Our institute flies small science craft and builds them in its own precision machine shop. We need a 6U CubeSat that sunlight on a sail carries to a near-Earth asteroid, where a camera photographs the surface. Before launch it must spread its sail once on a laboratory table, which bears the sail's weight, without the thruster module and solar wings.

In flight the sail's push seldom passes through the centre of mass, so the craft must correct this without fuel. It must not come alive in the dispenser, and the film must not tear. Fitters have three-axis machines and simple jigs; there is no money for moulds or dies.

| Need | Target or limit |
|---|---|
| Quantity | 1 a year |
| Dispenser room | 110 × 240 × 360 mm |
| Dispenser grip | edges 239 mm apart, 3 mm thick, flat on one 240 × 360 face |
| Launch mass | at most 14 kg, with 4.5 kg of module and wings |
| Thruster module | at the sunward end, at least 65 mm high, with grip edges of its own; 36 mm pilot, four M3 on a 20.4 mm circle |
| Launch load | 20 g, any direction |
| Sail film | at least 70 m² |
| Time to spread | at most 45 min |
| Shift of centre of mass against sail | ±20 mm along the 240 mm side, ±10 mm along the 110 mm side |
| Sail-side cold | -80 °C, in vacuum, no oil or grease |
| Battery | never below 0 °C |
| Radio, supplied | 56 × 100.5 × 101 mm, 35 W |
| Power safety | three independent inhibits |
| Parts made in the shop | at most €60,000 |

---

**1. What governs: height, launch and cold**

The module needs 65 of the 360 mm, so everything else must fit in 295. At 20 g (196 m/s²) each kilogram pulls with 196 N. In space the loads are tiny: film tension, friction and cable stiffness. The cold shrinks plastics onto metal, so running clearances are set at -80 °C.

I stack, from the shaded end: avionics box 128 mm, shifting stage 14, boom deployer 54, sail spool with its foot and cap 92. That makes 288 mm and leaves 72.

**2. Four booms on two spools**

A square sail of 9.27 m has its corners 6.55 m from the centre. With a spring at each corner, that asks for booms of 6.8 m. I buy coilable booms, two welded strips of spring alloy, 35 × 0.1 mm, since the shop cannot seam-weld such strip.

One spool for all four would grow from 23 mm radius to √(23² + 8 × 0.1 × 6,737/π) = 47 mm. With a 7 mm roller outside it, under 1 mm is left to the dispenser's wall. Two spools with two booms each reach only 37 mm. They stand 120 mm apart.

On each hub one boom lies over the other, which is 0.2 mm thick, for three quarters of each turn and under it for the rest. It so takes up 2π × 0.2 × (3/4 - 1/4) × 35.6 turns = 22 mm more. The inner boom is cut that much shorter, so all four tips reach their stops together.

**3. Keeping a springy coil shut**

A fixed wall round the full coil would stand 14 mm off the bare hub, and the tape would bloom into that gap. Eight sprung arms follow the coil instead. Each has a pressure roller and a guide roller of PTFE. A 1.6 mm torsion spring gives 0.21 to 0.28 N·m, or about 5 to 7 N at the 41 mm leg.

**4. One motor for both spools**

Two motors could drift apart and skew the film. One 15 mm stepper with a 249:1 gearhead turns a 38-tooth pinion between two 118-tooth spool gears.

- Time: 35.6 turns × 360° × 118/38 at 20°/s is 1,990 s, or 33 min.
- Torque: the taut film asks 4 × 0.8 N × 23 mm × 38/118 = 24 mN·m at the pinion. With friction I allow 100; the gearhead is rated for 300.
- Position: 100 holes in one flange, both edges counted, resolve 1.8°, at most 1.2 mm of boom.

For launch a sprung lever sits between the spokes of one gear, held by a line that a hot wire melts. Its nose is tapered, so that a spoke leaning on it grips it less; release under load is to be tested.

**5. A sail spool that just follows**

The booms leave in fixed directions, so the wound film must turn as it unwinds. The film can turn the spool itself, so it needs no motor. The film fills 81 m² × 2.5 µm = 0.20 litre of about 0.92 between the flanges, which leaves room for hand folding.

PTFE bushings run dry. They shrink 0.011 % per kelvin more than their aluminium posts. Over 100 K the boom spools keep 0.20 - 0.165 = 0.035 mm of play, the sail spool 0.40 - 0.286 = 0.11 mm. The bushings are pressed in by 0.08 mm; if creep makes that squeeze permanent, those of the boom spools grip their posts in the cold. By then they are loose in the hubs, which turn on them instead.

**6. Shifting half the craft**

A 1 kg ballast moved 80 mm in the box shifts a 13 kg craft's centre by only 6 mm. I slide the whole box, about 4.5 kg, against everything above it: ±80 mm along the 240 mm side and ±34 mm along the 110 mm side.

Two slides with a plate between them that buries a 6 mm motor would be 2 + 6 + 8 + 6 = 22 mm high, and leave 64 mm for the module. So I nest them. The carriages of both axes bolt to one motor block at the same height, 8 mm, one pair from below and one from above. The stage is then 14 mm high.

Each axis has a 6 mm stepper with a 64:1 gearhead, an M3 × 0.5 screw and a bronze barrel nut.

- Force: 30 N at friction 0.15 needs 9.4 mN·m at the screw, or 0.21 mN·m at the motor with 70 % gearhead efficiency.
- Bearings: at that friction a stalled motor pushes 40 N; they take 50, which a stall reaches if friction falls to 0.11. Dry film in vacuum can fall to 0.05, where a stall gives 80 N, so the motor current must be cut to suit.
- Guides, upright on the ground with 8.5 kg above: 8.5 × 9.81 × 0.034 = 2.8 N·m on the Y pair, good for 5.2, and 8.5 × 9.81 × 0.020 = 1.7 on the X pair, good for 2.8.

Across the craft, screw, walls, coupling and motor in line would take 75 + 5 + 9 + 26 = 115 mm of the 99 there are. The Y motor therefore lies beside its screw and drives it through spur gears.

**7. Launch loads go round the stage**

At 20 g the upper half and module would load the stage with 8.5 × 196 = 1,670 N. The deployer therefore has grip tabs of its own, in one plane with the box's. Each carries 4.0 × 196/2 = 392 N, at most 16 mm outside its outer screws. Between their countersinks that gives 392 × 16/((57.5 - 2 × 5.6) × 3²/6) = 90 MPa, easy for 7075. A lock plate on the box sets both halves in line and ties them for handling.

**8. The box is frame and radiator**

The radio is 100.5 mm wide and the box 104, so both long walls are relieved to 1.5 mm beside it, and filler carries its heat out. The anodised outside, 0.108 m², sheds 0.85 × 5.67e-8 × 0.108 × 308⁴ = 47 W at 35 °C in the sail's shade.

The battery hangs on glass-epoxy spacers. At an estimated loss of 0.06 W/K, 10 °C in a box at -41 °C needs 3.1 W of its 5 W heater. A bought power unit brings the three inhibits, each worked by a separation switch in the end plate; a pull-pin switch lies in series with the third.

**9. Wires across a moving joint**

Two harnesses and a coax are laced into one band that rolls in a loop on a flush deck, then rises through a split duct in the stage. Every lead to the upper half unplugs.

**Making one craft**

- Plates, walls, arms, hubs and the motor block: milled from aluminium stock on three axes, cross holes in jigs. 7075 where loads or threads are tight, 6061 for the box.
- Plain spool flanges and wheel bracket: laser-cut sheet, which the cost limit prefers to milling. These flanges and the top plate are tumbled, because tape or film slides on them.
- Posts, tube, nuts and bushings: turned. Gears: hobbed.
- Bought: sail, booms, motors, guides, screws, bearings, and the electronics except the controller boards. One board layout serves both deployer and stage, again for cost.

**Assembly and service**

1. Screw the units to the end plate and walls; slide in the deck with battery and sockets; close the box.
2. Build the deployer on its base plate: posts, lock, drive, spools, arms, top plate. It can be wound and tested alone.
3. Build the stage, screw it under the deployer, plug in the harness, and fix both to the box from outside.
4. Add centre post and sail spool, then hook on the sail's corners.

The lock's line is renewed from the rear with nothing taken off.

**Check against the brief**

- Dispenser: met. 239 mm over the tabs; grip face to far stowed tips takes 108.5 of the 110 mm.
- Module: met, 72 mm left over the cap and 68.5 over its connectors, with pilot and threads as given.
- Mass: about 8.6 kg estimated, over my 8.0 kg budget, which can rise to 9.5; 13.1 of the 14 kg allowed with module and wings. To be weighed.
- Launch, 20 g: tabs calculated; the whole to be tested.
- Film: met. 9.27² less four edge hollows (4.9 m²) and the centre hole is 81 m².
- Tearing: not shown. The springs pull gently, but a snag meets the boom motor's force; its current limit must follow from a tear test.
- Spreading: 33 min by calculation; to be tested.
- Shift: 4.5 × 80/13.1 = 27 mm and 4.5 × 34/13.1 = 12 mm; to be confirmed by weighing.
- Cold: missed so far. The spools stay free by calculation, but guides and gearheads are not yet specified as dry-lubricated, and must be. To be tested.
- Battery and radio heat: estimated; to be tested. In the dispenser the heater is off too; the launch provider must still say how cold it gets there.
- Inhibits: met; three separation switches keep all three off until ejection. With the pin switch alone on the third, only two would hold once the pin is pulled for launch, so the third separation switch lies in series with it. For the sail test the table has a recess under that switch's plunger, 10 mm wide and 3 deep, as the free plunger stands out by 2.
- Quantity: met; nothing needs a mould or die of its own.
- Cost: not shown; the shop's parts must be costed against €60,000 before release. Plate stock, laser-cut sheet and the shared board serve it.

Weak spots still open: a boom is estimated to twist over at 2.4 N of corner pull, or 1.7 N if the film does not steady its tip, so the springs pull only 0.8 N. Its welded ridge sees 190,000 × 0.2/(2 × 16) = 1,190 MPa on the hub's nose, which demands full spring temper. The weld softens it, so the maker must prove the ridge at that radius, or the nose must be rounder. The stage may bear the upper half only upright or weightless, so the dispenser must be loaded upright, which its maker has yet to confirm. The dry-filmed screws lock themselves only while friction stays above about 0.05; below that, the motors must be shown to hold.

design.py (build123d, millimetres) builds the pieces and their assembly, and ends with product, the parts list, where each made piece names the folder of its shop programs. Its other words: bodies: what moves as one, the first standing still; joins: how the copies of a body hold; joints: a tree, each at 0 in the pose drawn; stops: copies that meet at the end of a range; couples: gears, screws, belts and cables; springs: their two ends; cables: drawn only; order: each copy with the way it comes from, and how far; show: about six seconds of the product at work; slings: cloth or cord fast to two bodies; bends: pressed aside as the other moves; yearly: how many are made in a year; spec: the ratings, loads, sizes and flows of such a product; drives: what moves each axis; tools: tool points with their payload; balances: it walks, flies, swims or balances. Part 1 of 4:

FILE: design.py
"""From the table up: avionics box, translation stage, boom deployer with four booms and the sail, sail spool.
The thruster module and its solar wings are not fitted for this test; they go on the head of the centre post."""
import math
import random
from collections import defaultdict

from build123d import *


def polar(r, degrees, centre=(0, 0)):
    return centre[0] + r * math.cos(math.radians(degrees)), centre[1] + r * math.sin(math.radians(degrees))


def corners(x, y, centre=(0, 0)):
    return [(centre[0] + i * x, centre[1] + j * y) for i, j in ((-1, -1), (1, -1), (1, 1), (-1, 1))]


UP, DOWN, LEFT, RIGHT, FRONT, BACK = (0, 0, 1), (0, 0, -1), (-1, 0, 0), (1, 0, 0), (0, -1, 0), (0, 1, 0)
PITCH = {1.6: 0.35, 2: 0.4, 2.5: 0.45, 3: 0.5, 4: 0.7, 6: 1, 8: 1.25}  # ISO metric coarse
CLEAR = {1.6: 1.8, 2: 2.2, 2.5: 2.7, 3: 3.4, 4: 4.5}
SUNK = 2.24  # head of ISO 10642, in diameters
LEAD_IN, FINE_LEAD_IN, WASHER_T = 0.4, 0.3, 0.5

# ---- Avionics box
BOX_L, BOX_W, BOX_H = 226, 104, 128
WALL, SKIN, END_T = 6, 2, 4
IN_X, IN_Y = BOX_L / 2 - WALL, BOX_W / 2 - WALL
RIM = 3.2  # from an outside face to the screws along it
RIM_X, RIM_Y = BOX_L / 2 - RIM, BOX_W / 2 - RIM
# The clamp tabs of a 6U canisterised dispenser, 239 x 3. They seat on one face of its 110 mm room; the stowed tips stay 1.5 inside both faces.
# Tabs and stage lock all lie on one plane, TAB_FACE: the back wall's outside, and pads on the deployer's plates.
TAB_SPAN, TAB_T, TAB_ROOT, TAB_FACE = 239, 3, 90, BOX_W / 2
BOX_TAB_SCREWS = [(103.5, BOX_H / 2 + dz) for dz in (-51, -17, 17, 51)]  # x and z on the right side
FOOT_SCREWS_X, CORNER_SCREWS_Z = (-98, -10, 64, 98), (10, 66, 118)
SPIGOT_H, SPIGOT_PLAY, SPIGOT_LEAD_IN, LID_SCREWS_X, LID_SCREW_Z = 7, 0.2, 1, (-80, -40, 0, 40, 80), BOX_H - 4  # the short walls' length alone sets the opening for the stage's spigot
DECK_Z, DECK_T, DECK_GROOVE, DECK_LUG, DECK_SCREWS_X = 108, 3, 1, (8, 7, 5), (-57, -20, 98)
DECK_TOP, DECK_SCREW_Z = DECK_Z + DECK_T, DECK_Z - DECK_LUG[2] / 2
ANCHOR_AT, ANCHOR_L, ANCHOR_ROOM = [(12, -43), (70, -43)], 8, (4.8, 8.1)  # at the front wall, 8 clear of the duct's sweep
DECK_SOCKETS, DECK_JACK_AT = [(103, -8), (95.6, -20), (95.6, 10)], (103, 14)  # through harness, deployer, stage; antenna
CAMERA_AT, CAMERA_SIDE, CAMERA_H, CAMERA_MOUTH, CAMERA_HOLES = (-83, -22), 47, 96, 36, corners(19, 19)
TRACKER_AT, TRACKER_SIZE, TRACKER_MOUTH, TRACKER_HOLES = (-83, 24), (47, 43, 84), 28, corners(19, 16.5)
RADIO_X, RADIO_SIZE, RADIO_HOLES, RADIO_GAP, JACK_DEPTH = 28, (56, 100.5, 101), corners(22, 36), 0.25, 5  # the usual half-unit transponder; thermal filler closes the gap to both walls
CARD_X, CARD_T, CARD_HOLES = (61.5, 72, 82.5), 10, [(0, -36), (0, 36)]
CARD_W, CARD_H = 90, 86
ANTENNA_AT, ANTENNA_SIDE, ANTENNA_T = [(RADIO_X, -15), (RADIO_X, 15)], 26, 1.5
SUN_SENSOR_AT, TEST_SOCKET_AT = (-30, 34), (103, 0)
WHEEL_SIDE, WHEEL_H, WHEEL_HOLES = 42, 19, [(-17, -17), (17, 17)]
WHEEL_X_AT, WHEEL_Y_AT, WHEEL_Z_AT = (-24.5, 32), (-30, 32), (-83, 24)  # on the right wall (y, z), the back wall (x, z) and the deck (x, y)
SKEW_AT, SKEW_TURN, SKEW_TILT = (-25.5, -24), 20, 45
SKEW_T, SKEW_FOOT, SKEW_WEB, SKEW_HOLES = 3, 14, 46, [(-12, -9), (12, -9)]
IMU_AT, IMU_SIZE, IMU_HOLES = (25, 32), (39, 42, 18), [(-15, -16), (15, 16)]
CELL_D, CELL_L, CELL_PITCH, CELL_FRAME = 18.4, 65, 19, 6.5  # 18650
BATTERY_AT, BATTERY_SIZE, BATTERY_HOLES = (-30, 2), (3 * CELL_PITCH, CELL_L + 2 * CELL_FRAME, 39), corners(CELL_PITCH, (CELL_L + CELL_FRAME) / 2)
TERMINALS, BATTERY_HEATER = ((20, 27), (-16, 20), (0, 5.5)), (30, 56, 0.3)
ISOLATOR_D, ISOLATOR_L = 6, 6
BATTERY_TOP = DECK_Z - ISOLATOR_L
INHIBIT_AT, INHIBIT_D, INHIBIT_H = [(-46, 15), (-28, 15), (-12, 4)], 10, 8  # separation switches, in the face that meets the ejection plate; the last is in series with the safety switch
SAFETY_AT, UMBILICAL_AT = (-45, 75), (70, 98)  # in the front wall (x, z); neither stands out of it
STAGE_LOCK_X, STAGE_LOCK_Z, STAGE_LOCK_RIM = (-19, 19), (115, 123), 5  # its screws in the back wall
BOARD_L, BOARD_W, BOARD_T, BOARD_R, BOARD_Z, SPACER_L = 82, 41, 1.6, 2, 75, 6
BOARD_HOLES, BOARD_PLUGS = corners(37, 16.5), (-22, -5, 18)
SOCKET_SHELL, SOCKET_HOLES, JACK_SCREWS, SOCKET_T = (17, 5), [(-10.5, 0), (10.5, 0)], [(-6.5, 0), (6.5, 0)], 1.5  # Nano-D
SOCKET_FLANGE, SOCKET_MOUTH, SOCKET_TAIL, SOCKET_CAVITY, PLUG_H = (25.5, 7), 3.2, 3.8, (7.5, 2, 1.2), 5
COAX_D, COAX_BODY, COAX_HEAD, COAX_STUB, COAX_MOUTH, COAX_PLUG_H = 2.2, 4, 3.5, 2, (2.4, 2), 4.5  # SMPM push-on

# ---- Translation stage; heights count from its underside
LENGTH, WIDTH, STAGE_H, TRAVEL_X, TRAVEL_Y = 220, 99, 14, 160, 68
CHASSIS_T, LANE_T, RIB_W, LEDGE_H = 2, 1.5, 6, 2.5  # the floor is thinner along the X screw, as room for the countersink
RAIL_W, RAIL_H, GUIDE_H, CARRIAGE_W, CARRIAGE_HOLES = 5, 3.6, 6, 12, (-4, 4)  # size 5 miniature guide
CARRIAGE_THREAD, CARRIAGE_GRIP = 1.5, 2.7  # its M2 holes are blind; an M2 x 4 enters them 1.3
# The front X guide and the left Y guide are the masters: rail and carriage are pushed against a shoulder or two pins. The other guide of each pair
# floats in wide holes under cap screws, and is tightened last, as the stage is run from end to end.
FLOAT_HOLE, HEAD_POCKET, SHOULDER_SIZE, RAIL_PINS_Y, RAIL_PIN_OUT = 2.4, 4.3, (1.5, 1), (-30, 30), 1.2
X_CARRIAGE_L, Y_CARRIAGE_L = 16, 19
X_RAIL_L, X_RAIL_X, X_RAIL_Y, X_RAIL_HOLES = 180, 20, (-34, 43.5), (-75, -30, 30, 75)  # on the rails' pitch of 15
Y_RAIL_L, Y_RAIL_X, Y_RAIL_HOLES = 96, (-26, 26), (-45, -15, 15, 45)
SEAT_Z, WING_Z, BLOCK_BOTTOM, BLOCK_STEP, BLOCK_TOP = CHASSIS_T + GUIDE_H, 10, 3, 6, 13.6
LEAD_D, LEAD, JOURNAL = 3, 0.5, 2
BEARING_D, BEARING_W, BEARING_FLANGE, BEARING_LIP, BEARING_WALL = 6, 2.5, 7.2, 0.6, 2.5  # MF62ZZ, good for 50 N of thrust
INNER_RING, NOSE_D, NOSE_L = 3.3, 3.2, 0.6  # gears and coupling touch the inner ring only
BEARING_SEAT = BEARING_D - 0.01  # N7
END_FLOAT = 0.3  # the bearing at a screw's driven end locates it, and is pressed in with retaining compound; the far journal slides this much either way
X_SCREW_Y, X_SCREW_Z, X_NUT_D, X_FORK_L = -45.5, 5.7, 5, 10
X_SPAN = TRAVEL_X + X_FORK_L + 0.8  # between the bearing walls
Y_SCREW_X, Y_SCREW_Y, Y_SCREW_Z, Y_SPAN = -12, 2, 9.8, TRAVEL_Y + 7
Y_NUT_D, Y_NUT_SPIGOT = 6, 4
NUT_PLAY, NUT_FLOAT = 0.03, 0.6  # of both barrel nuts in their slots: along the screw, and across it
STEPPER_D, STEPPER_L, STEPPER_SHAFT, SHAFT_FLAT = 6, 26, 6.6, 0.2
SPUR_MODULE, SPUR_TEETH, SPUR_W, SPUR_L, SPUR_HUB, SPUR_PLAY = 0.3, 24, 2.5, 6, 6.2, 0.03  # teeth, screws and pivots run on a dry film
COUPLING_L, COUPLING_SCREWS = 9, (2.5, 7)
Y_MOTOR_X, Y_MOTOR_Y = Y_SCREW_X + SPUR_MODULE * SPUR_TEETH, Y_SCREW_Y + Y_SPAN / 2 + BEARING_WALL
X_MOTOR_X = -80
SLIT, SLIT_SAW = 0.6, 20
X_SLIT_Z, X_EAR_Z, X_CLAMP_AT = 5.4, 8, (-101.8, -39.8)
Y_SLIT_Z, Y_EAR_Z, Y_CLAMP_AT = 10.1, 12.2, [(0.7, 21), (0.7, 26)]
Y_SLIT_PATH = [(7.2, 10), (7.2, 25)]
HARNESS_AT, HARNESS_SLOT, THROUGH_D, DEPLOYER_D = (7.2, sum(X_RAIL_Y) / 2), 9.2, 3, 2.6  # both harnesses and the coax lie side by side
SWITCH_SIZE, SWITCH_HOLES, SWITCH_REACH = (8.2, 6, 2.7), [(-2, -1), (2, -1)], 5.5
SWITCH_PRESS, BLOCK_LEFT = 0.8, -18.5  # how far each leaf is pressed at the end of travel; the face that presses the X switch
X_SWITCH_AT, X_SWITCH_PAD = (BLOCK_LEFT - TRAVEL_X / 2 + SWITCH_PRESS - SWITCH_REACH, -18), 3
Y_SWITCH_AT = (Y_SCREW_X + Y_NUT_D / 2 - SWITCH_PRESS + SWITCH_REACH, -26.8)
HEATER_AT, HEATER_SIZE = (-2.5, -5), (10, 25, 0.3)
X_LEAD_HOLE, Y_LEAD_HOLE, LEAD_HOLE_D, LINER_T = (-100, -30), (-1, -20), 4, 0.4
DUCT, DUCT_WALL, DUCT_SPLIT, DUCT_Z = (8.6, 3.8), 0.3, 3.2, (BOX_H - LEDGE_H, BOX_H + 28)
HOLDER_Y, HOLDER_TONGUE, HOLDER_FLANGE, HOLDER_T, HOLDER_HOLES, HOLDER_PLAY = (-9, 4.5), 12.6, 24, 2, [(-9, -2), (9, -2)], 0.05

# ---- Boom deployer, under the sail
BASE_Z, BASE_T, BAY_H, TOP_T = BOX_H + STAGE_H, 5, 45, 4
BAY_Z, TOP_Z = BASE_Z + BASE_T, BASE_Z + BASE_T + BAY_H
SPOOL_X, POST_SQUARE, POST_SEAT, EAR, EAR_CUT = 60, 39, 1, 21, 3
TAB_ROWS, TAB_SCREWS_X, TAB_END = (BASE_Z + BASE_T / 2, TOP_Z + TOP_T / 2), (93.5, 103.5), 4
SPOOLS = [((-SPOOL_X, 0), 0), ((SPOOL_X, 0), 180)]  # centre and turn
PIVOTS = [p for centre, turn in SPOOLS for p in (polar(POST_SQUARE * math.sqrt(2), turn + 225 + 90 * k, centre) for k in range(4))]
OUTWARD = [turn + 225 + 90 * k for centre, turn in SPOOLS for k in range(4)]
MODULE, GEAR_TEETH, PINION_TEETH, GEAR_T, GEAR_GAP, GEAR_PLAY = 0.8, 118, 38, 4, 2, 0.08
MESH_ANGLE = 14 * 180 / (GEAR_TEETH + PINION_TEETH)  # at this slant both gears mesh in phase
PINION_AT = (0, -SPOOL_X * math.tan(math.radians(MESH_ANGLE)))
GEAR_Z = BAY_Z + GEAR_GAP
LOCK_SLOTS, LOCK_SLOT_W, LOCK_SLOT_R, LOCK_ANGLE = 25, 5.6, (31, 39.5), -35
HUB_D, HUB_H, HUB_FLAT, HUB_BORE, HUB_NOSE = 46, 36, 20, 18, 16
HUB_Z = GEAR_Z + GEAR_T
GEAR_HOLES = [polar(15, 315 + 30 * k) for k in range(12)]  # with the 25 slots a vernier: the gear is clocked on its hub in steps of 1.2 degrees
HUB_SCREWS, HUB_POCKETS = GEAR_HOLES[::4], [polar(16, a) for a in (115, 155)]
ROOT_SCREWS_Z, CLAMP_W = (9, 27), 19
FLANGE_D, FLANGE_T, GATE_HOLES, GATE_R, GATE_ANGLE = 94, 1, 100, 44.8, 17  # both edges of each hole count: 1.8 degrees
SPOKES, SPOKE_W = 8, 7
SPOOL_POST_D, BUSH_LIP, BUSH_L = 15, 1.85, 10
# Plays come off the posts. A bushing shrinks 0.011 % a kelvin more than its post, and stays free of it down to -100 C;
# pressing takes 0.08 of its play. When the cold loosens it in its seat, its flange keeps it captive.
BUSH_PLAY, REEL_PLAY, BUSH_PRESS, SEAT_PLAY = 0.2, 0.4, 0.08, 0.05
POST_SCREWS = [polar(4.75, 45 + 90 * k) for k in range(4)]
PIVOT_D, PIVOT_BOSS = 6, 9
ARM_L, ARM_SHORT, ARM_SPLAY, ARM_WEB_ANGLE, ARM_SWING = 41, 15, 98, 17, 24
ARM_Z, ARM_H, ARM_CHEEK = HUB_Z + 0.3, HUB_H - 0.6, 2.5
ARM_WEB_X, ARM_HOLLOW = (9.5, 33), ((19.2, 52.3), 42)  # the inner face clears the full coil
ARM_RELIEF = 16  # the steepest slant at which a tape runs from the coil to the guide roller; the cheeks keep behind it
ROLLER_D, ROLLER_L, ROLLER_PIN, PIN_PRESS = 7, 30, 4, 0.02
ROLLERS = [polar(ARM_L, ARM_WEB_ANGLE), polar(ARM_SHORT, ARM_WEB_ANGLE + ARM_SPLAY)]
ARM_REST = math.degrees(math.acos((2 * POST_SQUARE**2 + ARM_L**2 - (HUB_D / 2 + ROLLER_D / 2 + 0.02) ** 2) / (2 * POST_SQUARE * math.sqrt(2) * ARM_L)))
SLEEVE_D, SLEEVE_L, RING_D, RING_L, RING_BORE = 13, 17.7, 15.6, 6.25, 9  # pressed on the sleeve's ends, the rings shut the coil in: the four go into the arm as one
WIRE, COIL_R, COIL_PITCH, COILS, COIL_Z, WIRE_BEND = 1.6, 7.8, 1.8, 8.25, 10.25, 3.2
SPRING_RUN, SPRING_DROP, SPRING_LEG, SPRING_TIP, SPRING_PRELOAD = 4.5, 17.5, 23, 5, 80  # 0.21 to 0.28 N m; 1,030 MPa at most, at the foot of the upright leg
# The mark sensor looks at the tape right beside the pressure roller: from full coil to hub its gap stays within 0.8 to 3, and its aim within 17 degrees of square.
MARK_EYE, MARK_AIM, MARK_NOSE, MARK_SCREW, MARK_Z = 34.5, 93, 4.5, 29, 5.7
GEARMOTOR_D, GEARMOTOR_L, GEARMOTOR_SHAFT, GEARMOTOR_PILOT, GEARMOTOR_HOLES = 16, 38, 3, 6, [(-5.5, 0), (5.5, 0)]
BRACKET_W, BRACKET_H, BRACKET_POST, BRACKET_T, BRACKET_HOLES, BRACKET_PINS = 23, 15, 16, 2, [(-4, -22), (4, -22)], [(-8.5, -22), (8.5, -22)]
PINION_L, PINION_HUB = 8.5, 9
LEVER_NOSE = polar(38, 180 + LOCK_ANGLE, (SPOOL_X, 0))
LEVER_PIVOT, LEVER_T, LEVER_SWING, LOCK_PIN = (8, 3), 4, 8, 2.5  # x, and height over the base plate
LEVER_TAIL, LEVER_TIP, LEVER_TAPER = (-18, 0.5, 3), 1.2, 25  # the tail's end, underside and top, from the pivot
HOOK_ARM, HOOK_W, HOOK_R = 17, 3.5, 1.3  # the line pulls 10 N, square to this arm
LOCK_FRAME_Y, LOCK_FRAME_T, LOCK_FRAME_X = LEVER_NOSE[1] - LEVER_T / 2 - 0.2, 5, (-11.5, 11)  # its rear face, which carries the lock
LOCK_SCREWS_X, LOCK_STOP, LOCK_SWITCH, LOCK_SPRING_X = (-8.5, -2.4), (0.7, 7.25), (-5, LEVER_PIVOT[1] + LEVER_TAIL[2] - SWITCH_PRESS + SWITCH_REACH), -3.5
LINE_H, LINE_OUT = LEVER_PIVOT[1] + HOOK_ARM * math.cos(math.radians(LEVER_SWING)), LEVER_NOSE[1] - LOCK_FRAME_Y  # over the base plate, and behind the frame
CUTTER_D, CUTTER_L, CUTTER_SEAT, CLEAT_AT = 3, 8, (-3, 2.6), (-8.5, LINE_H - 1.4)
LOCK_SPRING_D, LOCK_SPRING_WIRE, LOCK_SPRING_L, LOCK_SPRING_FREE, LOCK_SPRING_SEAT, LOCK_SPRING_COILS = 4.2, 0.6, 7.5, 9.4, 4, 5.5  # 8 to 15 N
DEPLOYER_SOCKET_AT, PULLER_AT = (0, 43), (0, -37)
TRUSS = [[(-8, 37), (15, 37), (15, 12)], [(-15, 21), (1, 21), (-15, 38)]]  # windows in the top plate's bridge; the harness's plug passes the first
STRIP_Y, LEADS, LEAD_PITCH, LEAD_PLUG, LEAD_NOSE = 47.8, 6, 3.6, (3.2, 3.2, 4), (2.4, 1.8, 2.5)  # under its rear edge
LEADS_X = [LEAD_PITCH * (k - (LEADS - 1) / 2) for k in range(LEADS)]
GATE_SCREW_R = 53

# ---- Sail spool
FOOT_H, FOOT_T, FOOT_LEGS = 10, 5, corners(23, 27)
FOOT_TOP = TOP_Z + TOP_T + FOOT_H
POST_D, POST_BORE, FOOT_BORE = 26, 15, 12
POST_HOLES = [polar(10.2, 45 * k) for k in range(8)]  # M3
CAP_SCREWS, MODULE_SCREWS = POST_HOLES[2::4], POST_HOLES[1::2]  # at the head; the last four are free for the thruster module
REEL_L, REEL_W, REEL_H, REEL_T, REEL_TURN = 210, 96, 75, 1.5, 90
REEL_Z = FOOT_TOP + 2
TUBE_D, TUBE_SPIGOT, TUBE_BORE = 38, 34, 30
PILLAR_D, PILLAR_X = 36, 60
CAP_D, CAP_T, CAP_SOCKET_AT, CAP_JACK_AT = 36, 3, (0, -1.8), (0, 4.3)  # socket and jack

# ---- Booms and sail
BOOM_L, BOOM_H, BOOM_RIDGE, BOOM_R, STRIP = 6800, 35, 9, 18, 0.1
BOOM_TAIL, BOOM_FLARE, BOOM_PINCH, BOOM_FLAT = 9, 350, 150, 0.001
BOOM_Z = HUB_Z + (HUB_H - BOOM_H) / 2
STANDOFF_W, STANDOFF_T, STANDOFF_H, EYE_Z, EYE_D, TIP_SCREWS_Z = 7, 4, 50, 46.5, 2.5, (4, 12)
STOW_STOP = 46.5  # from a spool's axis to the edge of the top plate that the stowed standoff meets
BOOM_TRAVEL = BOOM_L - BOOM_TAIL - STANDOFF_W - STOW_STOP
FULL_COIL_R = math.sqrt(HUB_D**2 / 4 + 4 * STRIP * BOOM_TRAVEL / math.pi)  # two booms of two strips each
COIL_TURNS = round((FULL_COIL_R - HUB_D / 2) / (4 * STRIP) * LOCK_SLOTS) / LOCK_SLOTS  # stowed, a slot stands over the lock lever
# For three quarters of each turn the y boom lies over the x boom, which is cut shorter by what it takes up less: all four tips come home together.
BOOM_LAG = round(2 * math.pi * STRIP * COIL_TURNS)
BOOM_TRAVELS = [BOOM_TRAVEL - BOOM_LAG, BOOM_TRAVEL] * 2
TIPS_X = [STOW_STOP + travel + STANDOFF_W / 2 for travel in BOOM_TRAVELS]
BOOM_SPOOL = (1, 1, 0, 0)  # the spool of the boom toward +x, +y, -x and -y
SAIL_SIDE, SAIL_HOLE, HEM_W, SAIL_Z = 9270, 290, 8, BOOM_Z + EYE_Z
SAIL_R = SAIL_SIDE / math.sqrt(2)
FILM, FILM_CORNER = 0.01, 0.1
EDGE_DRAW, CORD_SAG, TAPE_W, TAPE_T, CORNER_CUT = 200, 600, 17, 0.2, 52
DRAPE, CREASES, FOLDS, CREASE_SLOPE = 170, 36, 22, 0.2
PANELS, SEAM_W, SEAM_DIP = 10, 16, 4
PATCH_R, PATCH_T, EYELET_X, BAND_R, BAND_ANGLE = 280, 0.3, 12, (105, 140), 26
LINK_EYE, LINK_WIRE, EYELET_D, EYELET_T = 3.5, 0.4, 4, 3
# The eye stands 30.6 over the open boom's centroid, so the boom twists over at 2.4 N, or 1.7 N if the sail does not steady its tip.
# The corner springs pull a third of that: 50 kPa in the film, and 8 % more or less over the 29 mm by which it grows and shrinks.
LINK_PULL, LINK_WOUND = 0.8, 0.18  # N: fitted, and wound into the closed coil


# ---------------------------------------------------------------- features
def axis_at(point, way):
    """A place whose z runs along way."""
    return Plane(origin=point, z_dir=way).location


def on(points, z, centre=(0, 0)):
    return [(centre[0] + x, centre[1] + y, z) for x, y in points]


def block(x, y, z, r=0, mode=Mode.ADD):
    """A box between the pairs x, y and z, its upright edges rounded."""
    with BuildSketch(Plane.XY.offset(z[0]), mode=Mode.PRIVATE) as outline:
        with Locations((sum(x) / 2, sum(y) / 2)):
            RectangleRounded(x[1] - x[0], y[1] - y[0], r) if r else Rectangle(x[1] - x[0], y[1] - y[0])
    extrude(outline.sketch, z[1] - z[0], mode=mode)


def around(size, middle=0):
    return middle - size / 2, middle + size / 2


def rod(points, way, d, length, mode=Mode.ADD):
    with Locations(*[axis_at(p, way) for p in points]):
        Cylinder(d / 2, length, align=(Align.CENTER, Align.CENTER, Align.MIN), mode=mode)


def bore(points, way, d, depth):
    rod(points, way, d, depth, Mode.SUBTRACT)


def tapped(points, way, m, depth):
    """A blind thread, with its core hole three pitches deeper."""
    bore(points, way, m, depth)
    bore(points, way, m - PITCH[m], depth + 3 * PITCH[m])


def countersunk(points, way, m, depth, under=0):
    bore(points, way, CLEAR[m], depth)
    with Locations(*[axis_at(p, way) for p in points]):
        Cone(SUNK * m / 2 + under, m / 2, (SUNK - 1) * m / 2 + under, align=(Align.CENTER, Align.CENTER, Align.MIN), mode=Mode.SUBTRACT)


def lead_in(points, way, d, size=LEAD_IN):
    with Locations(*[axis_at(p, way) for p in points]):
        Cone(d / 2 + size, d / 2 - size, 2 * size, align=(Align.CENTER, Align.CENTER, Align.MIN), mode=Mode.SUBTRACT)


def seat(points, way, d, depth, size=LEAD_IN):
    """A bore with a lead-in."""
    bore(points, way, d, depth)
    lead_in(points, way, d, size)


def oblong(size, z, mode=Mode.ADD, at=(0, 0), turn=0):
    """A round-ended bar along x, between the pair z."""
    with BuildSketch(Plane.XY.offset(z[0]), mode=Mode.PRIVATE) as outline:
        with Locations(at):
            SlotOverall(*size, rotation=turn)
    extrude(outline.sketch, z[1] - z[0], mode=mode)


def turned(profile):
    """A body of revolution about z from (radius, z) corners."""
    with BuildSketch(Plane.XZ, mode=Mode.PRIVATE) as half:
        Polygon(*profile, align=None)
    revolve(half.sketch, Axis.Z)


def tube_profile(d, hole, length, edge):
    return [(hole / 2, 0), (d / 2 - edge, 0), (d / 2, edge), (d / 2, length - edge), (d / 2 - edge, length), (hole / 2, length)]


def teeth(module, count, backlash):
    """The outline of a spur gear with 20 degree involutes, a tooth on +x."""
    pitch, base = module * count / 2, module * count / 2 * math.cos(math.radians(20))
    root, tip = pitch - 1.25 * module, pitch + module

    def half(r):
        roll = math.acos(min(base / r, 1))
        return math.degrees((math.pi * module / 2 - backlash) / (2 * pitch) + math.tan(math.radians(20)) - math.radians(20) - math.tan(roll) + roll)

    with BuildSketch(mode=Mode.PRIVATE) as wheel:
        edges = []
        for k in range(count):
            middle = 360 * k / count
            rise, fall = ([polar(r, middle + side * half(r)) for r in (root, pitch, tip)] for side in (-1, 1))
            edges += [Edge.make_three_point_arc(*rise), Edge.make_line(rise[2], fall[2]), Edge.make_three_point_arc(*fall[::-1]),
                      Edge.make_line(fall[0], polar(root, middle + 360 / count - half(root)))]
        add(Face(Wire(edges)))
    return wheel.sketch


def spoke_windows(inner, outer):
    """The windows between the spokes of a wheel."""
    with BuildSketch(mode=Mode.PRIVATE) as windows:
        Circle(outer)
        Circle(inner, mode=Mode.SUBTRACT)
        with PolarLocations(0, SPOKES // 2, angular_range=180):
            Rectangle(3 * outer, SPOKE_W, mode=Mode.SUBTRACT)
        fillet(windows.vertices(), 2.7)
    return windows.sketch


def socket_seat(at, depth, turn=0, wide=SOCKET_SHELL[1]):
    """Slot and two threads for a Nano-D socket, through a plate that lies on z = 0."""
    oblong((SOCKET_SHELL[0] + 0.4, wide + 0.4), (0, depth), Mode.SUBTRACT, at, turn)
    bore(on([polar(x, turn) for x, y in SOCKET_HOLES], 0, at), UP, 1.6, depth)


# ---------------------------------------------------------------- avionics box
SKEW_PLACE = Pos(*SKEW_AT, END_T) * Rot(0, 0, SKEW_TURN)
SKEW_FACE = Pos(0, 0, 2 * SKEW_T) * Rot(SKEW_TILT, 0, 0) * Pos(0, SKEW_WEB - WHEEL_SIDE / 2 - 1, -SKEW_T)  # the wheel's seat on its bracket
FLOOR_UNITS = [(CAMERA_AT, CAMERA_HOLES), (TRACKER_AT, TRACKER_HOLES), ((RADIO_X, 0), RADIO_HOLES), *[((x, 0), CARD_HOLES) for x in CARD_X]]
UNIT_SCREWS = [p for at, holes in FLOOR_UNITS for p in on(holes, 0, at)]
SKEW_SCREWS = [(p.X, p.Y, 0) for p in ((SKEW_PLACE * Pos(x, y)).position for x, y in SKEW_HOLES)]


def make_end_plate():
    with BuildPart() as plate:
        block(around(BOX_L), around(BOX_W), (0, END_T))
        bore([(*CAMERA_AT, 0)], UP, CAMERA_MOUTH, END_T)
        bore([(*TRACKER_AT, 0)], UP, TRACKER_MOUTH, END_T)
        for x, y in ANTENNA_AT:
            block(around(ANTENNA_SIDE + 0.4, x), around(ANTENNA_SIDE + 0.4, y), (0, ANTENNA_T + 0.3), 2.7, Mode.SUBTRACT)
        bore(on(ANTENNA_AT, 0), UP, 4, END_T)  # feeds
        bore(on([SUN_SENSOR_AT, *INHIBIT_AT], 0), UP, 6, END_T)
        socket_seat(TEST_SOCKET_AT, END_T, 90)
        countersunk(UNIT_SCREWS + SKEW_SCREWS, UP, 3, END_T)
        countersunk([(x, y, 0) for x in FOOT_SCREWS_X for y in (-RIM_Y, RIM_Y)], UP, 2.5, END_T)
    return plate.part


def long_wall(side, bays):
    """Features of the front (-1) or back (1) wall, which lies with its outside on z = 0; y is the height in the box."""
    block(around(BOX_L), (END_T, BOX_H), (0, WALL))
    for x, y in bays:
        block(x, y, (SKIN, WALL), 6.5, Mode.SUBTRACT)
    block(around(RADIO_SIZE[0] + 1, side * RADIO_X), (-END_T, DECK_Z), ((BOX_W - RADIO_SIZE[1]) / 2 - RADIO_GAP, WALL), 3, Mode.SUBTRACT)
    block(around(BOX_L), (DECK_Z, DECK_TOP + 0.1), (WALL - DECK_GROOVE, WALL), mode=Mode.SUBTRACT)
    countersunk([(x, z, 0) for x in (-RIM_X, RIM_X) for z in CORNER_SCREWS_Z], UP, 2.5, WALL)
    countersunk([(side * x, DECK_SCREW_Z, 0) for x in DECK_SCREWS_X] + [(x, LID_SCREW_Z, 0) for x in LID_SCREWS_X], UP, 2.5, WALL)
    tapped([(side * x, END_T, RIM) for x in FOOT_SCREWS_X], BACK, 2.5, 7)


FRONT_WALL = Plane((0, -BOX_W / 2, 0), LEFT, BACK).location
BACK_WALL = Plane((0, BOX_W / 2, 0), RIGHT, FRONT).location
FRONT_FACE, BACK_FACE = (wall * Rot(0, 180, 0) for wall in (FRONT_WALL, BACK_WALL))  # z looks out
LEFT_WALL = Plane((-BOX_L / 2, 0, 0), BACK, RIGHT).location
RIGHT_WALL = Plane((BOX_L / 2, 0, 0), FRONT, LEFT).location
BAY_Y = (16, DECK_Z - 8)
STAGE_LOCK_HOLES = [(x, z) for x in STAGE_LOCK_X for z in STAGE_LOCK_Z]


def make_front_wall():
    with BuildPart() as wall:
        long_wall(-1, [((-103, -61), (BAY_Y[0], 90)), ((5, 54), (BAY_Y[0], 66)), ((58, 103), BAY_Y)])
        bore([(-SAFETY_AT[0], SAFETY_AT[1], 0)], UP, 6, WALL)
        socket_seat((-UMBILICAL_AT[0], UMBILICAL_AT[1]), WALL)
    return wall.part


def make_back_wall():
    with BuildPart() as wall:
        long_wall(1, [((-99, -57), BAY_Y), ((-53, -5), (57, BAY_Y[1])), ((61, 99), BAY_Y)])
        countersunk(on(WHEEL_HOLES, 0, WHEEL_Y_AT), UP, 3, WALL)
        bore([(side * x, z, 0) for x, z in BOX_TAB_SCREWS for side in (-1, 1)] + on(STAGE_LOCK_HOLES, 0), UP, 3, WALL)
    return wall.part


BOX_TAB_HOLES = [(z - BOX_H / 2, x - TAB_ROOT) for x, z in BOX_TAB_SCREWS]
DEPLOYER_TAB_HOLES = [(z - sum(TAB_ROWS) / 2, x - TAB_ROOT) for x in TAB_SCREWS_X for z in TAB_ROWS]


def make_tab(length, holes, m):
    """A dispenser tab, which lies on z = 0; x runs along the stack, y outward."""
    with BuildPart() as tab:
        block(around(length), (0, TAB_SPAN / 2 - TAB_ROOT), (0, TAB_T))
        countersunk(on(holes, TAB_T), DOWN, m, TAB_T)
    return tab.part


def make_box_tab():
    return make_tab(BOX_H, BOX_TAB_HOLES, 3)


def make_deployer_tab():
    """The dispenser clamps the upper half by these, and by the thruster module's own: launch loads pass the stage by, and ejection frees it."""
    return make_tab(TAB_ROWS[1] - TAB_ROWS[0] + 2 * TAB_END, DEPLOYER_TAB_HOLES, 2.5)


def make_stage_lock():
    """Turned tongue up, it is the Y stage's stop at the centre, and two more screws tie the base plate to it for handling.

    The motor creeps the base plate's pads onto it and stalls at 40 N. All four tabs then lie in one plane within 0.05, which the stage's
    0.15 of end play takes up when the dispenser clamps them. The screw holds that place once the lock is parked."""
    tongue = sum(STAGE_LOCK_Z) - TAB_ROWS[0]
    with BuildPart() as lock:
        block(around(2 * (STAGE_LOCK_X[1] + STAGE_LOCK_RIM)), (tongue - STAGE_LOCK_RIM, STAGE_LOCK_Z[1] + STAGE_LOCK_RIM), (0, TAB_T), 3)
        countersunk(on(STAGE_LOCK_HOLES + [(x, tongue) for x in STAGE_LOCK_X], TAB_T), DOWN, 3, TAB_T)
    return lock.part


def short_wall(bays):
    block(around(2 * IN_Y), (END_T, BOX_H), (0, WALL))
    for x, y in bays:
        block(x, y, (SKIN, WALL), 6.5, Mode.SUBTRACT)
    for side, way in ((-IN_Y, RIGHT), (IN_Y, LEFT)):
        tapped([(side, z, RIM) for z in CORNER_SCREWS_Z], way, 2.5, 7)


def make_left_wall():
    with BuildPart() as wall:
        short_wall([((-35, 35), (10, 62)), ((-35, 35), (66, DECK_Z))])
    return wall.part


def make_right_wall():
    with BuildPart() as wall:
        short_wall([((-31, 31), (57, DECK_Z))])
        countersunk(on(WHEEL_HOLES, 0, (-WHEEL_X_AT[0], WHEEL_X_AT[1])) + on(IMU_HOLES, 0, (-IMU_AT[0], IMU_AT[1])), UP, 3, WALL)
        bore(on(BOARD_HOLES, 0, (0, BOARD_Z)), UP, 2.5, WALL)
    return wall.part


WHEEL_Z_SCREWS = on([(x, -y) for x, y in WHEEL_HOLES], DECK_T, WHEEL_Z_AT)


def make_deck():
    """Parts the electronics from the bay in which the harness rolls. Its top is flush wherever the harness goes; all that leads to the upper half plugs in at its right end."""
    wide, deep, high = DECK_LUG
    with BuildPart() as deck:
        block(around(2 * IN_X - 0.4), around(2 * (IN_Y + DECK_GROOVE) - 0.2), (0, DECK_T), 1)
        for side, way in ((-1, BACK), (1, FRONT)):
            for x in DECK_SCREWS_X:
                block(around(wide, x), around(deep, side * (IN_Y - deep / 2)), (-high, 0))
            bore([(x, side * IN_Y, -high / 2) for x in DECK_SCREWS_X], way, 2.5, deep)
        for at in DECK_SOCKETS:
            socket_seat(at, DECK_T, 90)
        bore([(*DECK_JACK_AT, 0)], UP, 3, DECK_T)
        countersunk(on(BATTERY_HOLES, DECK_T, BATTERY_AT) + WHEEL_Z_SCREWS, DOWN, 3, DECK_T)
    return deck.part


def make_cable_anchor():
    wide, high = ANCHOR_ROOM
    with BuildPart() as anchor:
        block(around(ANCHOR_L), (wide / 2, wide / 2 + 3), (0, 1))
        block(around(ANCHOR_L / 2), around(wide + 1), (0, high + 0.8))
        block(around(ANCHOR_L), around(wide), (0, high), mode=Mode.SUBTRACT)
    return anchor.part


def make_wheel_bracket():
    """Bent sheet that holds the fourth wheel askew."""
    with BuildPart() as bracket:
        with BuildSketch(Plane.YZ):
            with Locations((0, 2 * SKEW_T)):
                Circle(2 * SKEW_T)
                Circle(SKEW_T, mode=Mode.SUBTRACT)
                Polygon((0, 0), (0, -9), polar(9, SKEW_TILT - 90), align=None, mode=Mode.INTERSECT)
            Rectangle(SKEW_FOOT, SKEW_T, align=(Align.MAX, Align.MIN))
            with Locations(polar(SKEW_T, SKEW_TILT - 90, (0, 2 * SKEW_T))):
                Rectangle(SKEW_WEB, SKEW_T, SKEW_TILT, align=(Align.MIN, Align.MAX))
        extrude(amount=WHEEL_SIDE / 2, both=True)
        bore(on(SKEW_HOLES, 0), UP, 3, SKEW_T)
        bore([(SKEW_FACE * Pos(x, y)).position for x, y in WHEEL_HOLES], -Plane(SKEW_FACE).z_dir, CLEAR[3], SKEW_T)
    return bracket.part


def make_board():
    with BuildPart() as board:
        block(around(BOARD_L), around(BOARD_W), (0, BOARD_T), BOARD_R)
        bore(on(BOARD_HOLES, 0), UP, CLEAR[2.5], BOARD_T)
    return board.part


UNIT_THREAD = 7  # depth of the M3 holes in bought units


def make_camera():
    with BuildPart() as camera:
        block(around(CAMERA_SIDE), around(CAMERA_SIDE), (0, 8), 3)
        rod([(0, 0, 8)], UP, CAMERA_SIDE - 1, 32)
        block(around(CAMERA_SIDE), around(CAMERA_SIDE), (40, CAMERA_H), 3)
        Cone(CAMERA_MOUTH / 2, 12, 12, align=(Align.CENTER, Align.CENTER, Align.MIN), mode=Mode.SUBTRACT)
        bore(on(CAMERA_HOLES, 0), UP, 3, UNIT_THREAD)
    return camera.part


def make_tracker():
    with BuildPart() as tracker:
        block(around(TRACKER_SIZE[0]), around(TRACKER_SIZE[1]), (0, TRACKER_SIZE[2]), 3)
        Cone(TRACKER_MOUTH / 2, 7, 30, align=(Align.CENTER, Align.CENTER, Align.MIN), mode=Mode.SUBTRACT)
        bore(on(TRACKER_HOLES, 0), UP, 3, UNIT_THREAD)
    return tracker.part


def make_radio():
    thick, wide, high = RADIO_SIZE
    with BuildPart() as radio:
        block(around(thick), around(wide), (0, high), 1)
        for x in (-thick / 4, 0, thick / 4):  # seams between its slices
            for y in around(wide):
                block(around(1.5, x), around(3, y), (10, high), mode=Mode.SUBTRACT)
        bore(on(RADIO_HOLES, 0), UP, 3, UNIT_THREAD)
        bore(on(ANTENNA_AT, 0, (-RADIO_X, 0)), UP, 4, JACK_DEPTH)  # push-on coaxial jacks
    return radio.part


def make_card():
    """A circuit card in its conduction frame."""
    with BuildPart() as card:
        block(around(CARD_T), around(CARD_W), (0, CARD_H), 1)
        block((CARD_T / 2 - 3, CARD_T / 2), around(CARD_W - 8), (10, CARD_H - 6), mode=Mode.SUBTRACT)
        for y, z, side in ((-16, 48, 24), (18, 54, 16), (14, 26, 14)):
            block((CARD_T / 2 - 3, CARD_T / 2 - 1), around(side, y), around(side, z))
        bore(on(CARD_HOLES, 0), UP, 3, UNIT_THREAD)
    return card.part


def make_battery():
    """Six 18650 cells between two end frames, under a cover with the protection and its terminals."""
    length, width, height = BATTERY_SIZE
    with BuildPart() as pack:
        for y in around(CELL_L + CELL_FRAME):
            block(around(length), around(CELL_FRAME, y), (-height, 0), 1)
        rod([(x, -CELL_L / 2, z) for x in (-CELL_PITCH, 0, CELL_PITCH) for z in around(CELL_PITCH, -height / 2 - 0.3)], BACK, CELL_D, CELL_L)
        block(around(length - 2), around(CELL_L), (-1.5, 0))
        block(*TERMINALS, 1)
        bore(on(BATTERY_HOLES, 0), DOWN, 3, UNIT_THREAD)
    return pack.part


def make_isolator():
    with BuildPart() as isolator:
        turned(tube_profile(ISOLATOR_D, CLEAR[3], ISOLATOR_L, 0.2))
    return isolator.part


def make_wheel_case():
    with BuildPart() as case:
        block(around(WHEEL_SIDE), around(WHEEL_SIDE), (0, WHEEL_H), 3)
        bore([(0, 0, 4)], UP, 38, WHEEL_H)
        rod([(0, 0, 4)], UP, 8, WHEEL_H - 5)
        bore(on(WHEEL_HOLES, 0), UP, 3, UNIT_THREAD)
    return case.part


def make_flywheel():
    with BuildPart() as wheel:
        turned([(4.04, 4.1), (6, 4.1), (6, 9), (14, 9), (14, 5), (18.3, 5), (18.3, 17.5), (14, 17.5), (14, 12), (6, 12), (6, 17), (4.04, 17)])
        bore(on([polar(10, 90 * k) for k in range(4)], 4), UP, 5, 12)
    return wheel.part


def make_imu():
    with BuildPart() as imu:
        block(around(IMU_SIZE[0]), around(IMU_SIZE[1]), (0, IMU_SIZE[2]), 4)
        bore(on(IMU_HOLES, 0), UP, 3, UNIT_THREAD)
    return imu.part


def make_antenna():
    with BuildPart() as antenna:
        block(around(ANTENNA_SIDE), around(ANTENNA_SIDE), (0.2, ANTENNA_T + 0.2), 2.7)
        block(around(11), around(11), (0.1, 0.2))
    return antenna.part


def make_sun_sensor():
    with BuildPart() as sensor:
        turned([(0, -3), (2, -3), (2, -3.5), (3, -3.5), (3, 0), (4.5, 0), (4.5, 4), (0, 4)])
    return sensor.part


def make_inhibit():
    """Screw-in plunger switch, drawn with its plunger held in, as by the ejection plate; free, it stands out by 2.

    The table holds in the first two; under the third it has a recess 10 wide and 3 deep."""
    with BuildPart() as switch:
        turned([(0, -END_T), (1.2, -END_T), (1.5, 0.5 - END_T), (3, 0.5 - END_T), (3, 0), (INHIBIT_D / 2, 0), (INHIBIT_D / 2, INHIBIT_H), (0, INHIBIT_H)])
    return switch.part


def make_safety_switch():
    """Open while the remove-before-flight pin is in its nose; the pin is drawn for the test."""
    with BuildPart() as switch:
        turned([(1.5, -WALL), (3, -WALL), (3, 0), (INHIBIT_D / 2, 0), (INHIBIT_D / 2, INHIBIT_H), (0, INHIBIT_H), (0, 5), (1.5, 5)])
    return switch.part


def make_socket():
    """Its mouth looks along z, its leads go to the tail."""
    length, width, depth = SOCKET_CAVITY
    with BuildPart() as socket:
        oblong(SOCKET_FLANGE, (0, SOCKET_T))
        oblong(SOCKET_SHELL, (SOCKET_T, SOCKET_MOUTH))
        oblong((10.5, SOCKET_SHELL[1]), (-SOCKET_TAIL, 0))
        block(around(length), around(width), (SOCKET_MOUTH - depth, SOCKET_MOUTH), mode=Mode.SUBTRACT)
        bore(on(SOCKET_HOLES, 0), UP, CLEAR[1.6], SOCKET_T)
        bore(on(JACK_SCREWS, 0), UP, 1.6, SOCKET_MOUTH)
    return socket.part


def make_plug():
    """Drawn on its socket; the harness leaves it through the potting."""
    length, width, depth = SOCKET_CAVITY
    with BuildPart() as plug:
        oblong(SOCKET_SHELL, (SOCKET_MOUTH, SOCKET_MOUTH + PLUG_H))
        block(around(length - 0.1), around(width - 0.1), (SOCKET_MOUTH - depth + 0.1, SOCKET_MOUTH))
        bore(on(JACK_SCREWS, SOCKET_MOUTH), UP, CLEAR[1.6], PLUG_H)
    return plug.part


def make_coax_jack():
    """A screw-in feed-through for a 3 mm plate, which lies under z = 0; a plug pushes on at each end."""
    mouth, deep = COAX_MOUTH
    with BuildPart() as jack:
        turned([(0, -CAP_T - COAX_STUB), (mouth / 2, -CAP_T - COAX_STUB), (mouth / 2, -CAP_T), (1.5, -CAP_T), (1.5, 0), (COAX_BODY / 2, 0), (COAX_BODY / 2, COAX_HEAD), (0, COAX_HEAD)])
        bore([(0, 0, COAX_HEAD)], DOWN, mouth, deep)
    return jack.part


def make_coax_plug():
    """A right-angle plug, drawn on its jack."""
    mouth, deep = COAX_MOUTH
    with BuildPart() as plug:
        block(around(COAX_BODY), around(COAX_BODY), (COAX_HEAD, COAX_HEAD + COAX_PLUG_H), 0.5)
        rod([(0, 0, COAX_HEAD)], DOWN, mouth + PIN_PRESS, deep - 0.1)
    return plug.part

def make_spacer():
    with BuildPart() as spacer:
        turned(tube_profile(5, CLEAR[2.5], SPACER_L, 0.2))
    return spacer.part


# ---------------------------------------------------------------- translation stage
X_WALLS = [X_RAIL_X - X_SPAN / 2 - BEARING_WALL, X_RAIL_X + X_SPAN / 2]
Y_WALLS = [Y_SCREW_Y - Y_SPAN / 2 - BEARING_WALL, Y_SCREW_Y + Y_SPAN / 2]
X_BOSS, X_BOSS_TOP, RAIL_SCREW_Z = (-104.5, -82), 9.8, -0.4
X_SWITCH_PLACE = Pos(*X_SWITCH_AT, X_SWITCH_PAD) * Rot(0, 0, -90)
Y_SWITCH_PLACE = Pos(*Y_SWITCH_AT, SEAT_Z) * Rot(0, 0, 90)
X_SLIT_PATH = [(x, X_SCREW_Y + 2 + SLIT_SAW / 2) for x in (X_BOSS[0] - 2, X_BOSS[1] + 2)]


def switch_holes(place, z=0):
    return [(place * Pos(x, y, z)).position for x, y in SWITCH_HOLES]


def slit(path, z):
    """The cut of a slitting saw whose centre runs along path."""
    with BuildSketch(Plane.XY.offset(z), mode=Mode.PRIVATE) as cut:
        SlotArc(Edge.make_line(*path), SLIT_SAW)
    extrude(cut.sketch, SLIT, dir=UP, mode=Mode.SUBTRACT)


X_RAIL_SCREWS = [(X_RAIL_X + x, y) for x in X_RAIL_HOLES for y in X_RAIL_Y]
SPIGOT, SPIGOT_R = (around(2 * (IN_X - SPIGOT_PLAY)), around(2 * IN_Y - SPIGOT_PLAY)), 2


def make_chassis():
    """Its ribs back the rails, and are the spigot that goes into the box."""
    lane, edge, master = (-WIDTH / 2, X_SCREW_Y + 4), SPIGOT[1][1], X_RAIL_Y[0] - RAIL_W / 2
    window = around(TRAVEL_X + 24, HARNESS_AT[0]), (X_RAIL_Y[0] + RAIL_W / 2, X_RAIL_Y[1] - RAIL_W / 2)  # the harness's duct sweeps it
    inside = around(2 * window[1][1])
    with BuildPart() as chassis:
        block(*SPIGOT, (-SPIGOT_H, 0), SPIGOT_R)
        chamfer(chassis.edges().group_by(Axis.Z)[0], SPIGOT_LEAD_IN)
        block(around(LENGTH), around(WIDTH), (0, CHASSIS_T))
        block(around(LENGTH), lane, (LANE_T, CHASSIS_T), mode=Mode.SUBTRACT)
        block((-LENGTH, window[0][0] - RIB_W), inside, (-SPIGOT_H, 0), 6.5, Mode.SUBTRACT)
        block(window[0], inside, (-SPIGOT_H, -LEDGE_H), 6.5, Mode.SUBTRACT)
        block(*window, (-SPIGOT_H, CHASSIS_T), 6.5, Mode.SUBTRACT)
        for side, way in ((-1, BACK), (1, FRONT)):
            bore([(x, side * edge, LID_SCREW_Z - BOX_H) for x in LID_SCREWS_X], way, 2.5, RIB_W)
        block(around(X_RAIL_L, X_RAIL_X), (master - SHOULDER_SIZE[0], master), (CHASSIS_T, CHASSIS_T + SHOULDER_SIZE[1]))
        for x, face, way in ((X_WALLS[0], 0, RIGHT), (X_WALLS[1], BEARING_WALL, LEFT)):
            block((x, x + BEARING_WALL), lane, (LANE_T, X_BOSS_TOP))
            seat([(x + face, X_SCREW_Y, X_SCREW_Z)], way, BEARING_SEAT, BEARING_WALL, FINE_LEAD_IN)
        block(X_BOSS, lane, (LANE_T, X_BOSS_TOP))
        block((X_BOSS[0], -99), (lane[1], -38), (CHASSIS_T, X_EAR_Z))
        seat([(X_BOSS[0], X_SCREW_Y, X_SCREW_Z)], RIGHT, STEPPER_D, X_BOSS[1] - X_BOSS[0], FINE_LEAD_IN)
        bore([(*X_CLAMP_AT, 0)], UP, 1.6, X_EAR_Z)
        bore([(*X_CLAMP_AT, X_SLIT_Z)], UP, CLEAR[1.6], X_EAR_Z)
        slit(X_SLIT_PATH, X_SLIT_Z)
        block(around(SWITCH_SIZE[1], X_SWITCH_AT[0]), around(SWITCH_SIZE[0], X_SWITCH_AT[1]), (CHASSIS_T, X_SWITCH_PAD))
        bore(switch_holes(X_SWITCH_PLACE), DOWN, 1.6, X_SWITCH_PAD)
        bore([(*X_LEAD_HOLE, 0)], UP, LEAD_HOLE_D, CHASSIS_T)
        bore(on(X_RAIL_SCREWS, RAIL_SCREW_Z), UP, CLEAR[2], SPIGOT_H)
        bore(on(X_RAIL_SCREWS, RAIL_SCREW_Z), DOWN, 4, SPIGOT_H)
        for x in X_RAIL_HOLES:  # the rear heads' pockets open to the outside
            block(around(4, X_RAIL_X + x), (X_RAIL_Y[1], WIDTH), (-SPIGOT_H, RAIL_SCREW_Z), mode=Mode.SUBTRACT)
    return chassis.part


WING_SCREWS = [(X_RAIL_X, y + dy, SEAT_Z + CARRIAGE_GRIP) for y in X_RAIL_Y for dy in CARRIAGE_HOLES]
SEAT_SCREWS = [(x + dx, 0, SEAT_Z - CARRIAGE_GRIP) for x in Y_RAIL_X for dx in CARRIAGE_HOLES]


def make_motor_block():
    """The middle layer of the stage: it hangs from the X carriages, bears the Y carriages and buries the Y motor."""
    front, back, side, reach = Y_WALLS[0], Y_WALLS[1] + BEARING_WALL, 29, Y_RAIL_X[1] + CARRIAGE_W / 2 + 1
    fork, tip, pad, master = around(X_FORK_L, X_RAIL_X), X_SCREW_Y - 3.8, around(Y_CARRIAGE_L), Y_RAIL_X[0] + CARRIAGE_W / 2
    lane, wings = around(HARNESS_SLOT, HARNESS_AT[0]), [around(CARRIAGE_W, y) for y in X_RAIL_Y]
    with BuildPart() as carrier:
        with BuildSketch(Plane.XY.offset(BLOCK_BOTTOM)):
            Polygon((BLOCK_LEFT, front), (fork[0], front), (fork[0], tip), (fork[1], tip), (fork[1], front), (side, front), (side, WIDTH / 2),
                    (0, WIDTH / 2), (0, back), (BLOCK_LEFT, back), (BLOCK_LEFT, pad[1]), (-reach, pad[1]), (-reach, pad[0]), (BLOCK_LEFT, pad[0]), align=None)
        extrude(amount=WING_Z - BLOCK_BOTTOM)
        block((side, reach), pad, (BLOCK_BOTTOM, SEAT_Z))
        block((lane[1], side), (front - 3, front), (SEAT_Z, WING_Z))
        block((-40, lane[0]), (-50, back), (SEAT_Z, WING_Z), mode=Mode.SUBTRACT)
        block((0, 40), (-24, 34), (SEAT_Z, WING_Z), mode=Mode.SUBTRACT)
        for y in ((-50, X_RAIL_Y[0] + 4), (X_RAIL_Y[1] - 4, 50)):  # over the X rails
            block((-40, 40), y, (0, BLOCK_STEP), mode=Mode.SUBTRACT)
        for y in ((-50, wings[0][1]), (wings[1][0] - 0.5, 50)):  # seats of the X carriages; the front one's wall is its shoulder
            block((lane[1] - 1.6, 40), y, (0, SEAT_Z), mode=Mode.SUBTRACT)
        for y in wings:  # pads under their screws, beside the right Y rail
            block((lane[1], Y_RAIL_X[1] - RAIL_W / 2 - 0.5), y, (WING_Z, SEAT_Z + CARRIAGE_GRIP))
        block((master, master + SHOULDER_SIZE[0]), pad, (SEAT_Z, SEAT_Z + SHOULDER_SIZE[1]))
        block(fork, (tip, front - 3), (BLOCK_BOTTOM, SEAT_Z))
        oblong((X_NUT_D + NUT_FLOAT, X_NUT_D), (BLOCK_BOTTOM, WING_Z), Mode.SUBTRACT, (X_RAIL_X, X_SCREW_Y), 90)
        bore([(fork[0], X_SCREW_Y, X_SCREW_Z)], RIGHT, LEAD_D + 0.8, X_FORK_L)
        block(lane, around(TRAVEL_Y + 5, HARNESS_AT[1]), (0, WING_Z), 1.6, Mode.SUBTRACT)
        block(around(6.4, Y_SCREW_X), around(Y_SPAN, Y_SCREW_Y), (Y_SCREW_Z - 3, SEAT_Z), 1.6, Mode.SUBTRACT)  # way of the nut
        for y in Y_WALLS:
            block(around(8, Y_SCREW_X), (y, y + BEARING_WALL), (SEAT_Z, BLOCK_TOP))
        ribs = [((Y_SCREW_X, 16), (front, front + BEARING_WALL)), ((-1, 16), (front, front + 5.5)), ((-1, lane[0]), (Y_WALLS[1], back)), ((0, 16), (back, WIDTH / 2))]
        for x, y in ribs:  # they carry the left half past the harness slot
            block(x, y, (SEAT_Z, BLOCK_TOP))
        block((Y_MOTOR_X - 4, Y_MOTOR_X + 3.8), (18, back), (SEAT_Z, BLOCK_TOP))
        block((Y_MOTOR_X + 3.8, lane[0]), (18, back), (SEAT_Z, Y_EAR_Z))
        for y, way in ((front, BACK), (back, FRONT)):
            seat([(Y_SCREW_X, y, Y_SCREW_Z)], way, BEARING_SEAT, BEARING_WALL, FINE_LEAD_IN)
        block(around(STEPPER_D + 0.4, Y_MOTOR_X), (10, 18), (Y_SCREW_Z - 3.2, SEAT_Z), mode=Mode.SUBTRACT)  # room for the motor's tail
        seat([(Y_MOTOR_X, back, Y_SCREW_Z)], FRONT, STEPPER_D, back - 18, FINE_LEAD_IN)
        bore(on(Y_CLAMP_AT, BLOCK_BOTTOM), UP, 1.6, Y_EAR_Z)
        bore(on(Y_CLAMP_AT, Y_SLIT_Z), UP, CLEAR[1.6], Y_EAR_Z)
        slit(Y_SLIT_PATH, Y_SLIT_Z)
        bore(switch_holes(Y_SWITCH_PLACE), DOWN, 1.6, SEAT_Z)
        bore([(*Y_LEAD_HOLE, 0)], UP, LEAD_HOLE_D, SEAT_Z)
        bore(WING_SCREWS, DOWN, FLOAT_HOLE, CARRIAGE_GRIP)
        bore(SEAT_SCREWS, UP, FLOAT_HOLE, CARRIAGE_GRIP)
        bore(SEAT_SCREWS, DOWN, HEAD_POCKET, SEAT_Z)
    return carrier.part


def make_rail(length, holes):
    with BuildPart() as rail:
        block(around(length), around(RAIL_W), (0, RAIL_H))
        rod([(-length / 2, y, RAIL_H - 1) for y in around(RAIL_W)], RIGHT, 0.8, length, Mode.SUBTRACT)  # ball tracks
        bore([(x, 0, 0) for x in holes], UP, 2, RAIL_H)
    return rail.part


CARRIAGE_TOP = [(0, y, GUIDE_H) for y in CARRIAGE_HOLES]


def make_carriage(length):
    with BuildPart() as carriage:
        block(around(length), around(CARRIAGE_W), (1.5, GUIDE_H), 0.5)
        block(around(length), around(RAIL_W + 0.06), (0, RAIL_H + 0.03), mode=Mode.SUBTRACT)
        rod([(-length / 2, y, RAIL_H - 1) for y in around(RAIL_W)], RIGHT, 0.74, length)
        bore(CARRIAGE_TOP, DOWN, 2, CARRIAGE_THREAD)
        bore(CARRIAGE_TOP, DOWN, 2 - PITCH[2], CARRIAGE_THREAD + 0.5)
    return carriage.part


BEARING_FACE = BEARING_WALL + BEARING_LIP  # from a wall's inside to the outer face of the inner ring
SHOULDER = BEARING_FACE - BEARING_W
CLIP_T, CLIP_GROOVE = 0.4, 1.5


def make_lead_screw(span, stub):
    """Thread between two journals: toward -z the floating one, with a clip's groove, and toward +z the locating one, with a stub and its flat."""
    thread, face, r = span / 2 + SHOULDER, span / 2 + BEARING_FACE, JOURNAL / 2
    far, groove = END_FLOAT - thread, -face - END_FLOAT
    with BuildPart() as screw:
        turned([(0, groove - 1.1), (r, groove - 1.1), (r, groove - CLIP_T - 0.05), (CLIP_GROOVE / 2, groove - CLIP_T - 0.05), (CLIP_GROOVE / 2, groove), (r, groove), (r, far),
                (LEAD_D / 2, far), (LEAD_D / 2, thread), (r, thread), (r, face + stub), (0, face + stub)])
        block((r - SHAFT_FLAT, r), around(JOURNAL), (face + 0.5, face + stub), mode=Mode.SUBTRACT)
    return screw.part


def make_outer_ring():
    """Its flange stands on z = 0; the shields lie 0.2 under its faces."""
    low, r, gap = BEARING_LIP - BEARING_W, BEARING_D / 2, INNER_RING / 2 + 0.03
    with BuildPart() as ring:
        turned([(gap, low + 0.2), (r - 0.4, low + 0.2), (r - 0.4, low), (r, low), (r, 0), (BEARING_FLANGE / 2, 0), (BEARING_FLANGE / 2, BEARING_LIP),
                (r - 0.4, BEARING_LIP), (r - 0.4, BEARING_LIP - 0.2), (gap, BEARING_LIP - 0.2)])
    return ring.part


def make_inner_ring():
    with BuildPart() as ring:
        rod([(0, 0, BEARING_LIP)], DOWN, INNER_RING, BEARING_W)
        bore([(0, 0, BEARING_LIP)], DOWN, JOURNAL, BEARING_W)
    return ring.part


def make_stepper():
    with BuildPart() as motor:
        turned([(0, -STEPPER_L), (STEPPER_D / 2 - 0.3, -STEPPER_L), (STEPPER_D / 2, 0.3 - STEPPER_L), (STEPPER_D / 2, 0), (0, 0)])
        bore([(0, 0, 0)], DOWN, JOURNAL + 0.06, 4)
    return motor.part


def make_shaft(d, length, flat):
    """The output shaft of a gearhead, with its flat."""
    with BuildPart() as shaft:
        rod([(0, 0, -3.95)], UP, d, length + 3.95)
        block((d / 2 - flat, d), around(d), (2, length), mode=Mode.SUBTRACT)
    return shaft.part


SPUR_SCREW_Z = (SPUR_W + SPUR_L) / 2


def make_spur():
    with BuildPart() as gear:
        extrude(teeth(SPUR_MODULE, SPUR_TEETH, SPUR_PLAY), SPUR_W)
        rod([(0, 0, SPUR_W)], UP, SPUR_HUB, SPUR_L - SPUR_W)
        rod([(0, 0, 0)], DOWN, NOSE_D, NOSE_L)
        bore([(0, 0, -NOSE_L)], UP, JOURNAL, NOSE_L + SPUR_L)
        bore([(0, 0, SPUR_SCREW_Z)], RIGHT, 1.6, SPUR_HUB)
    return gear.part
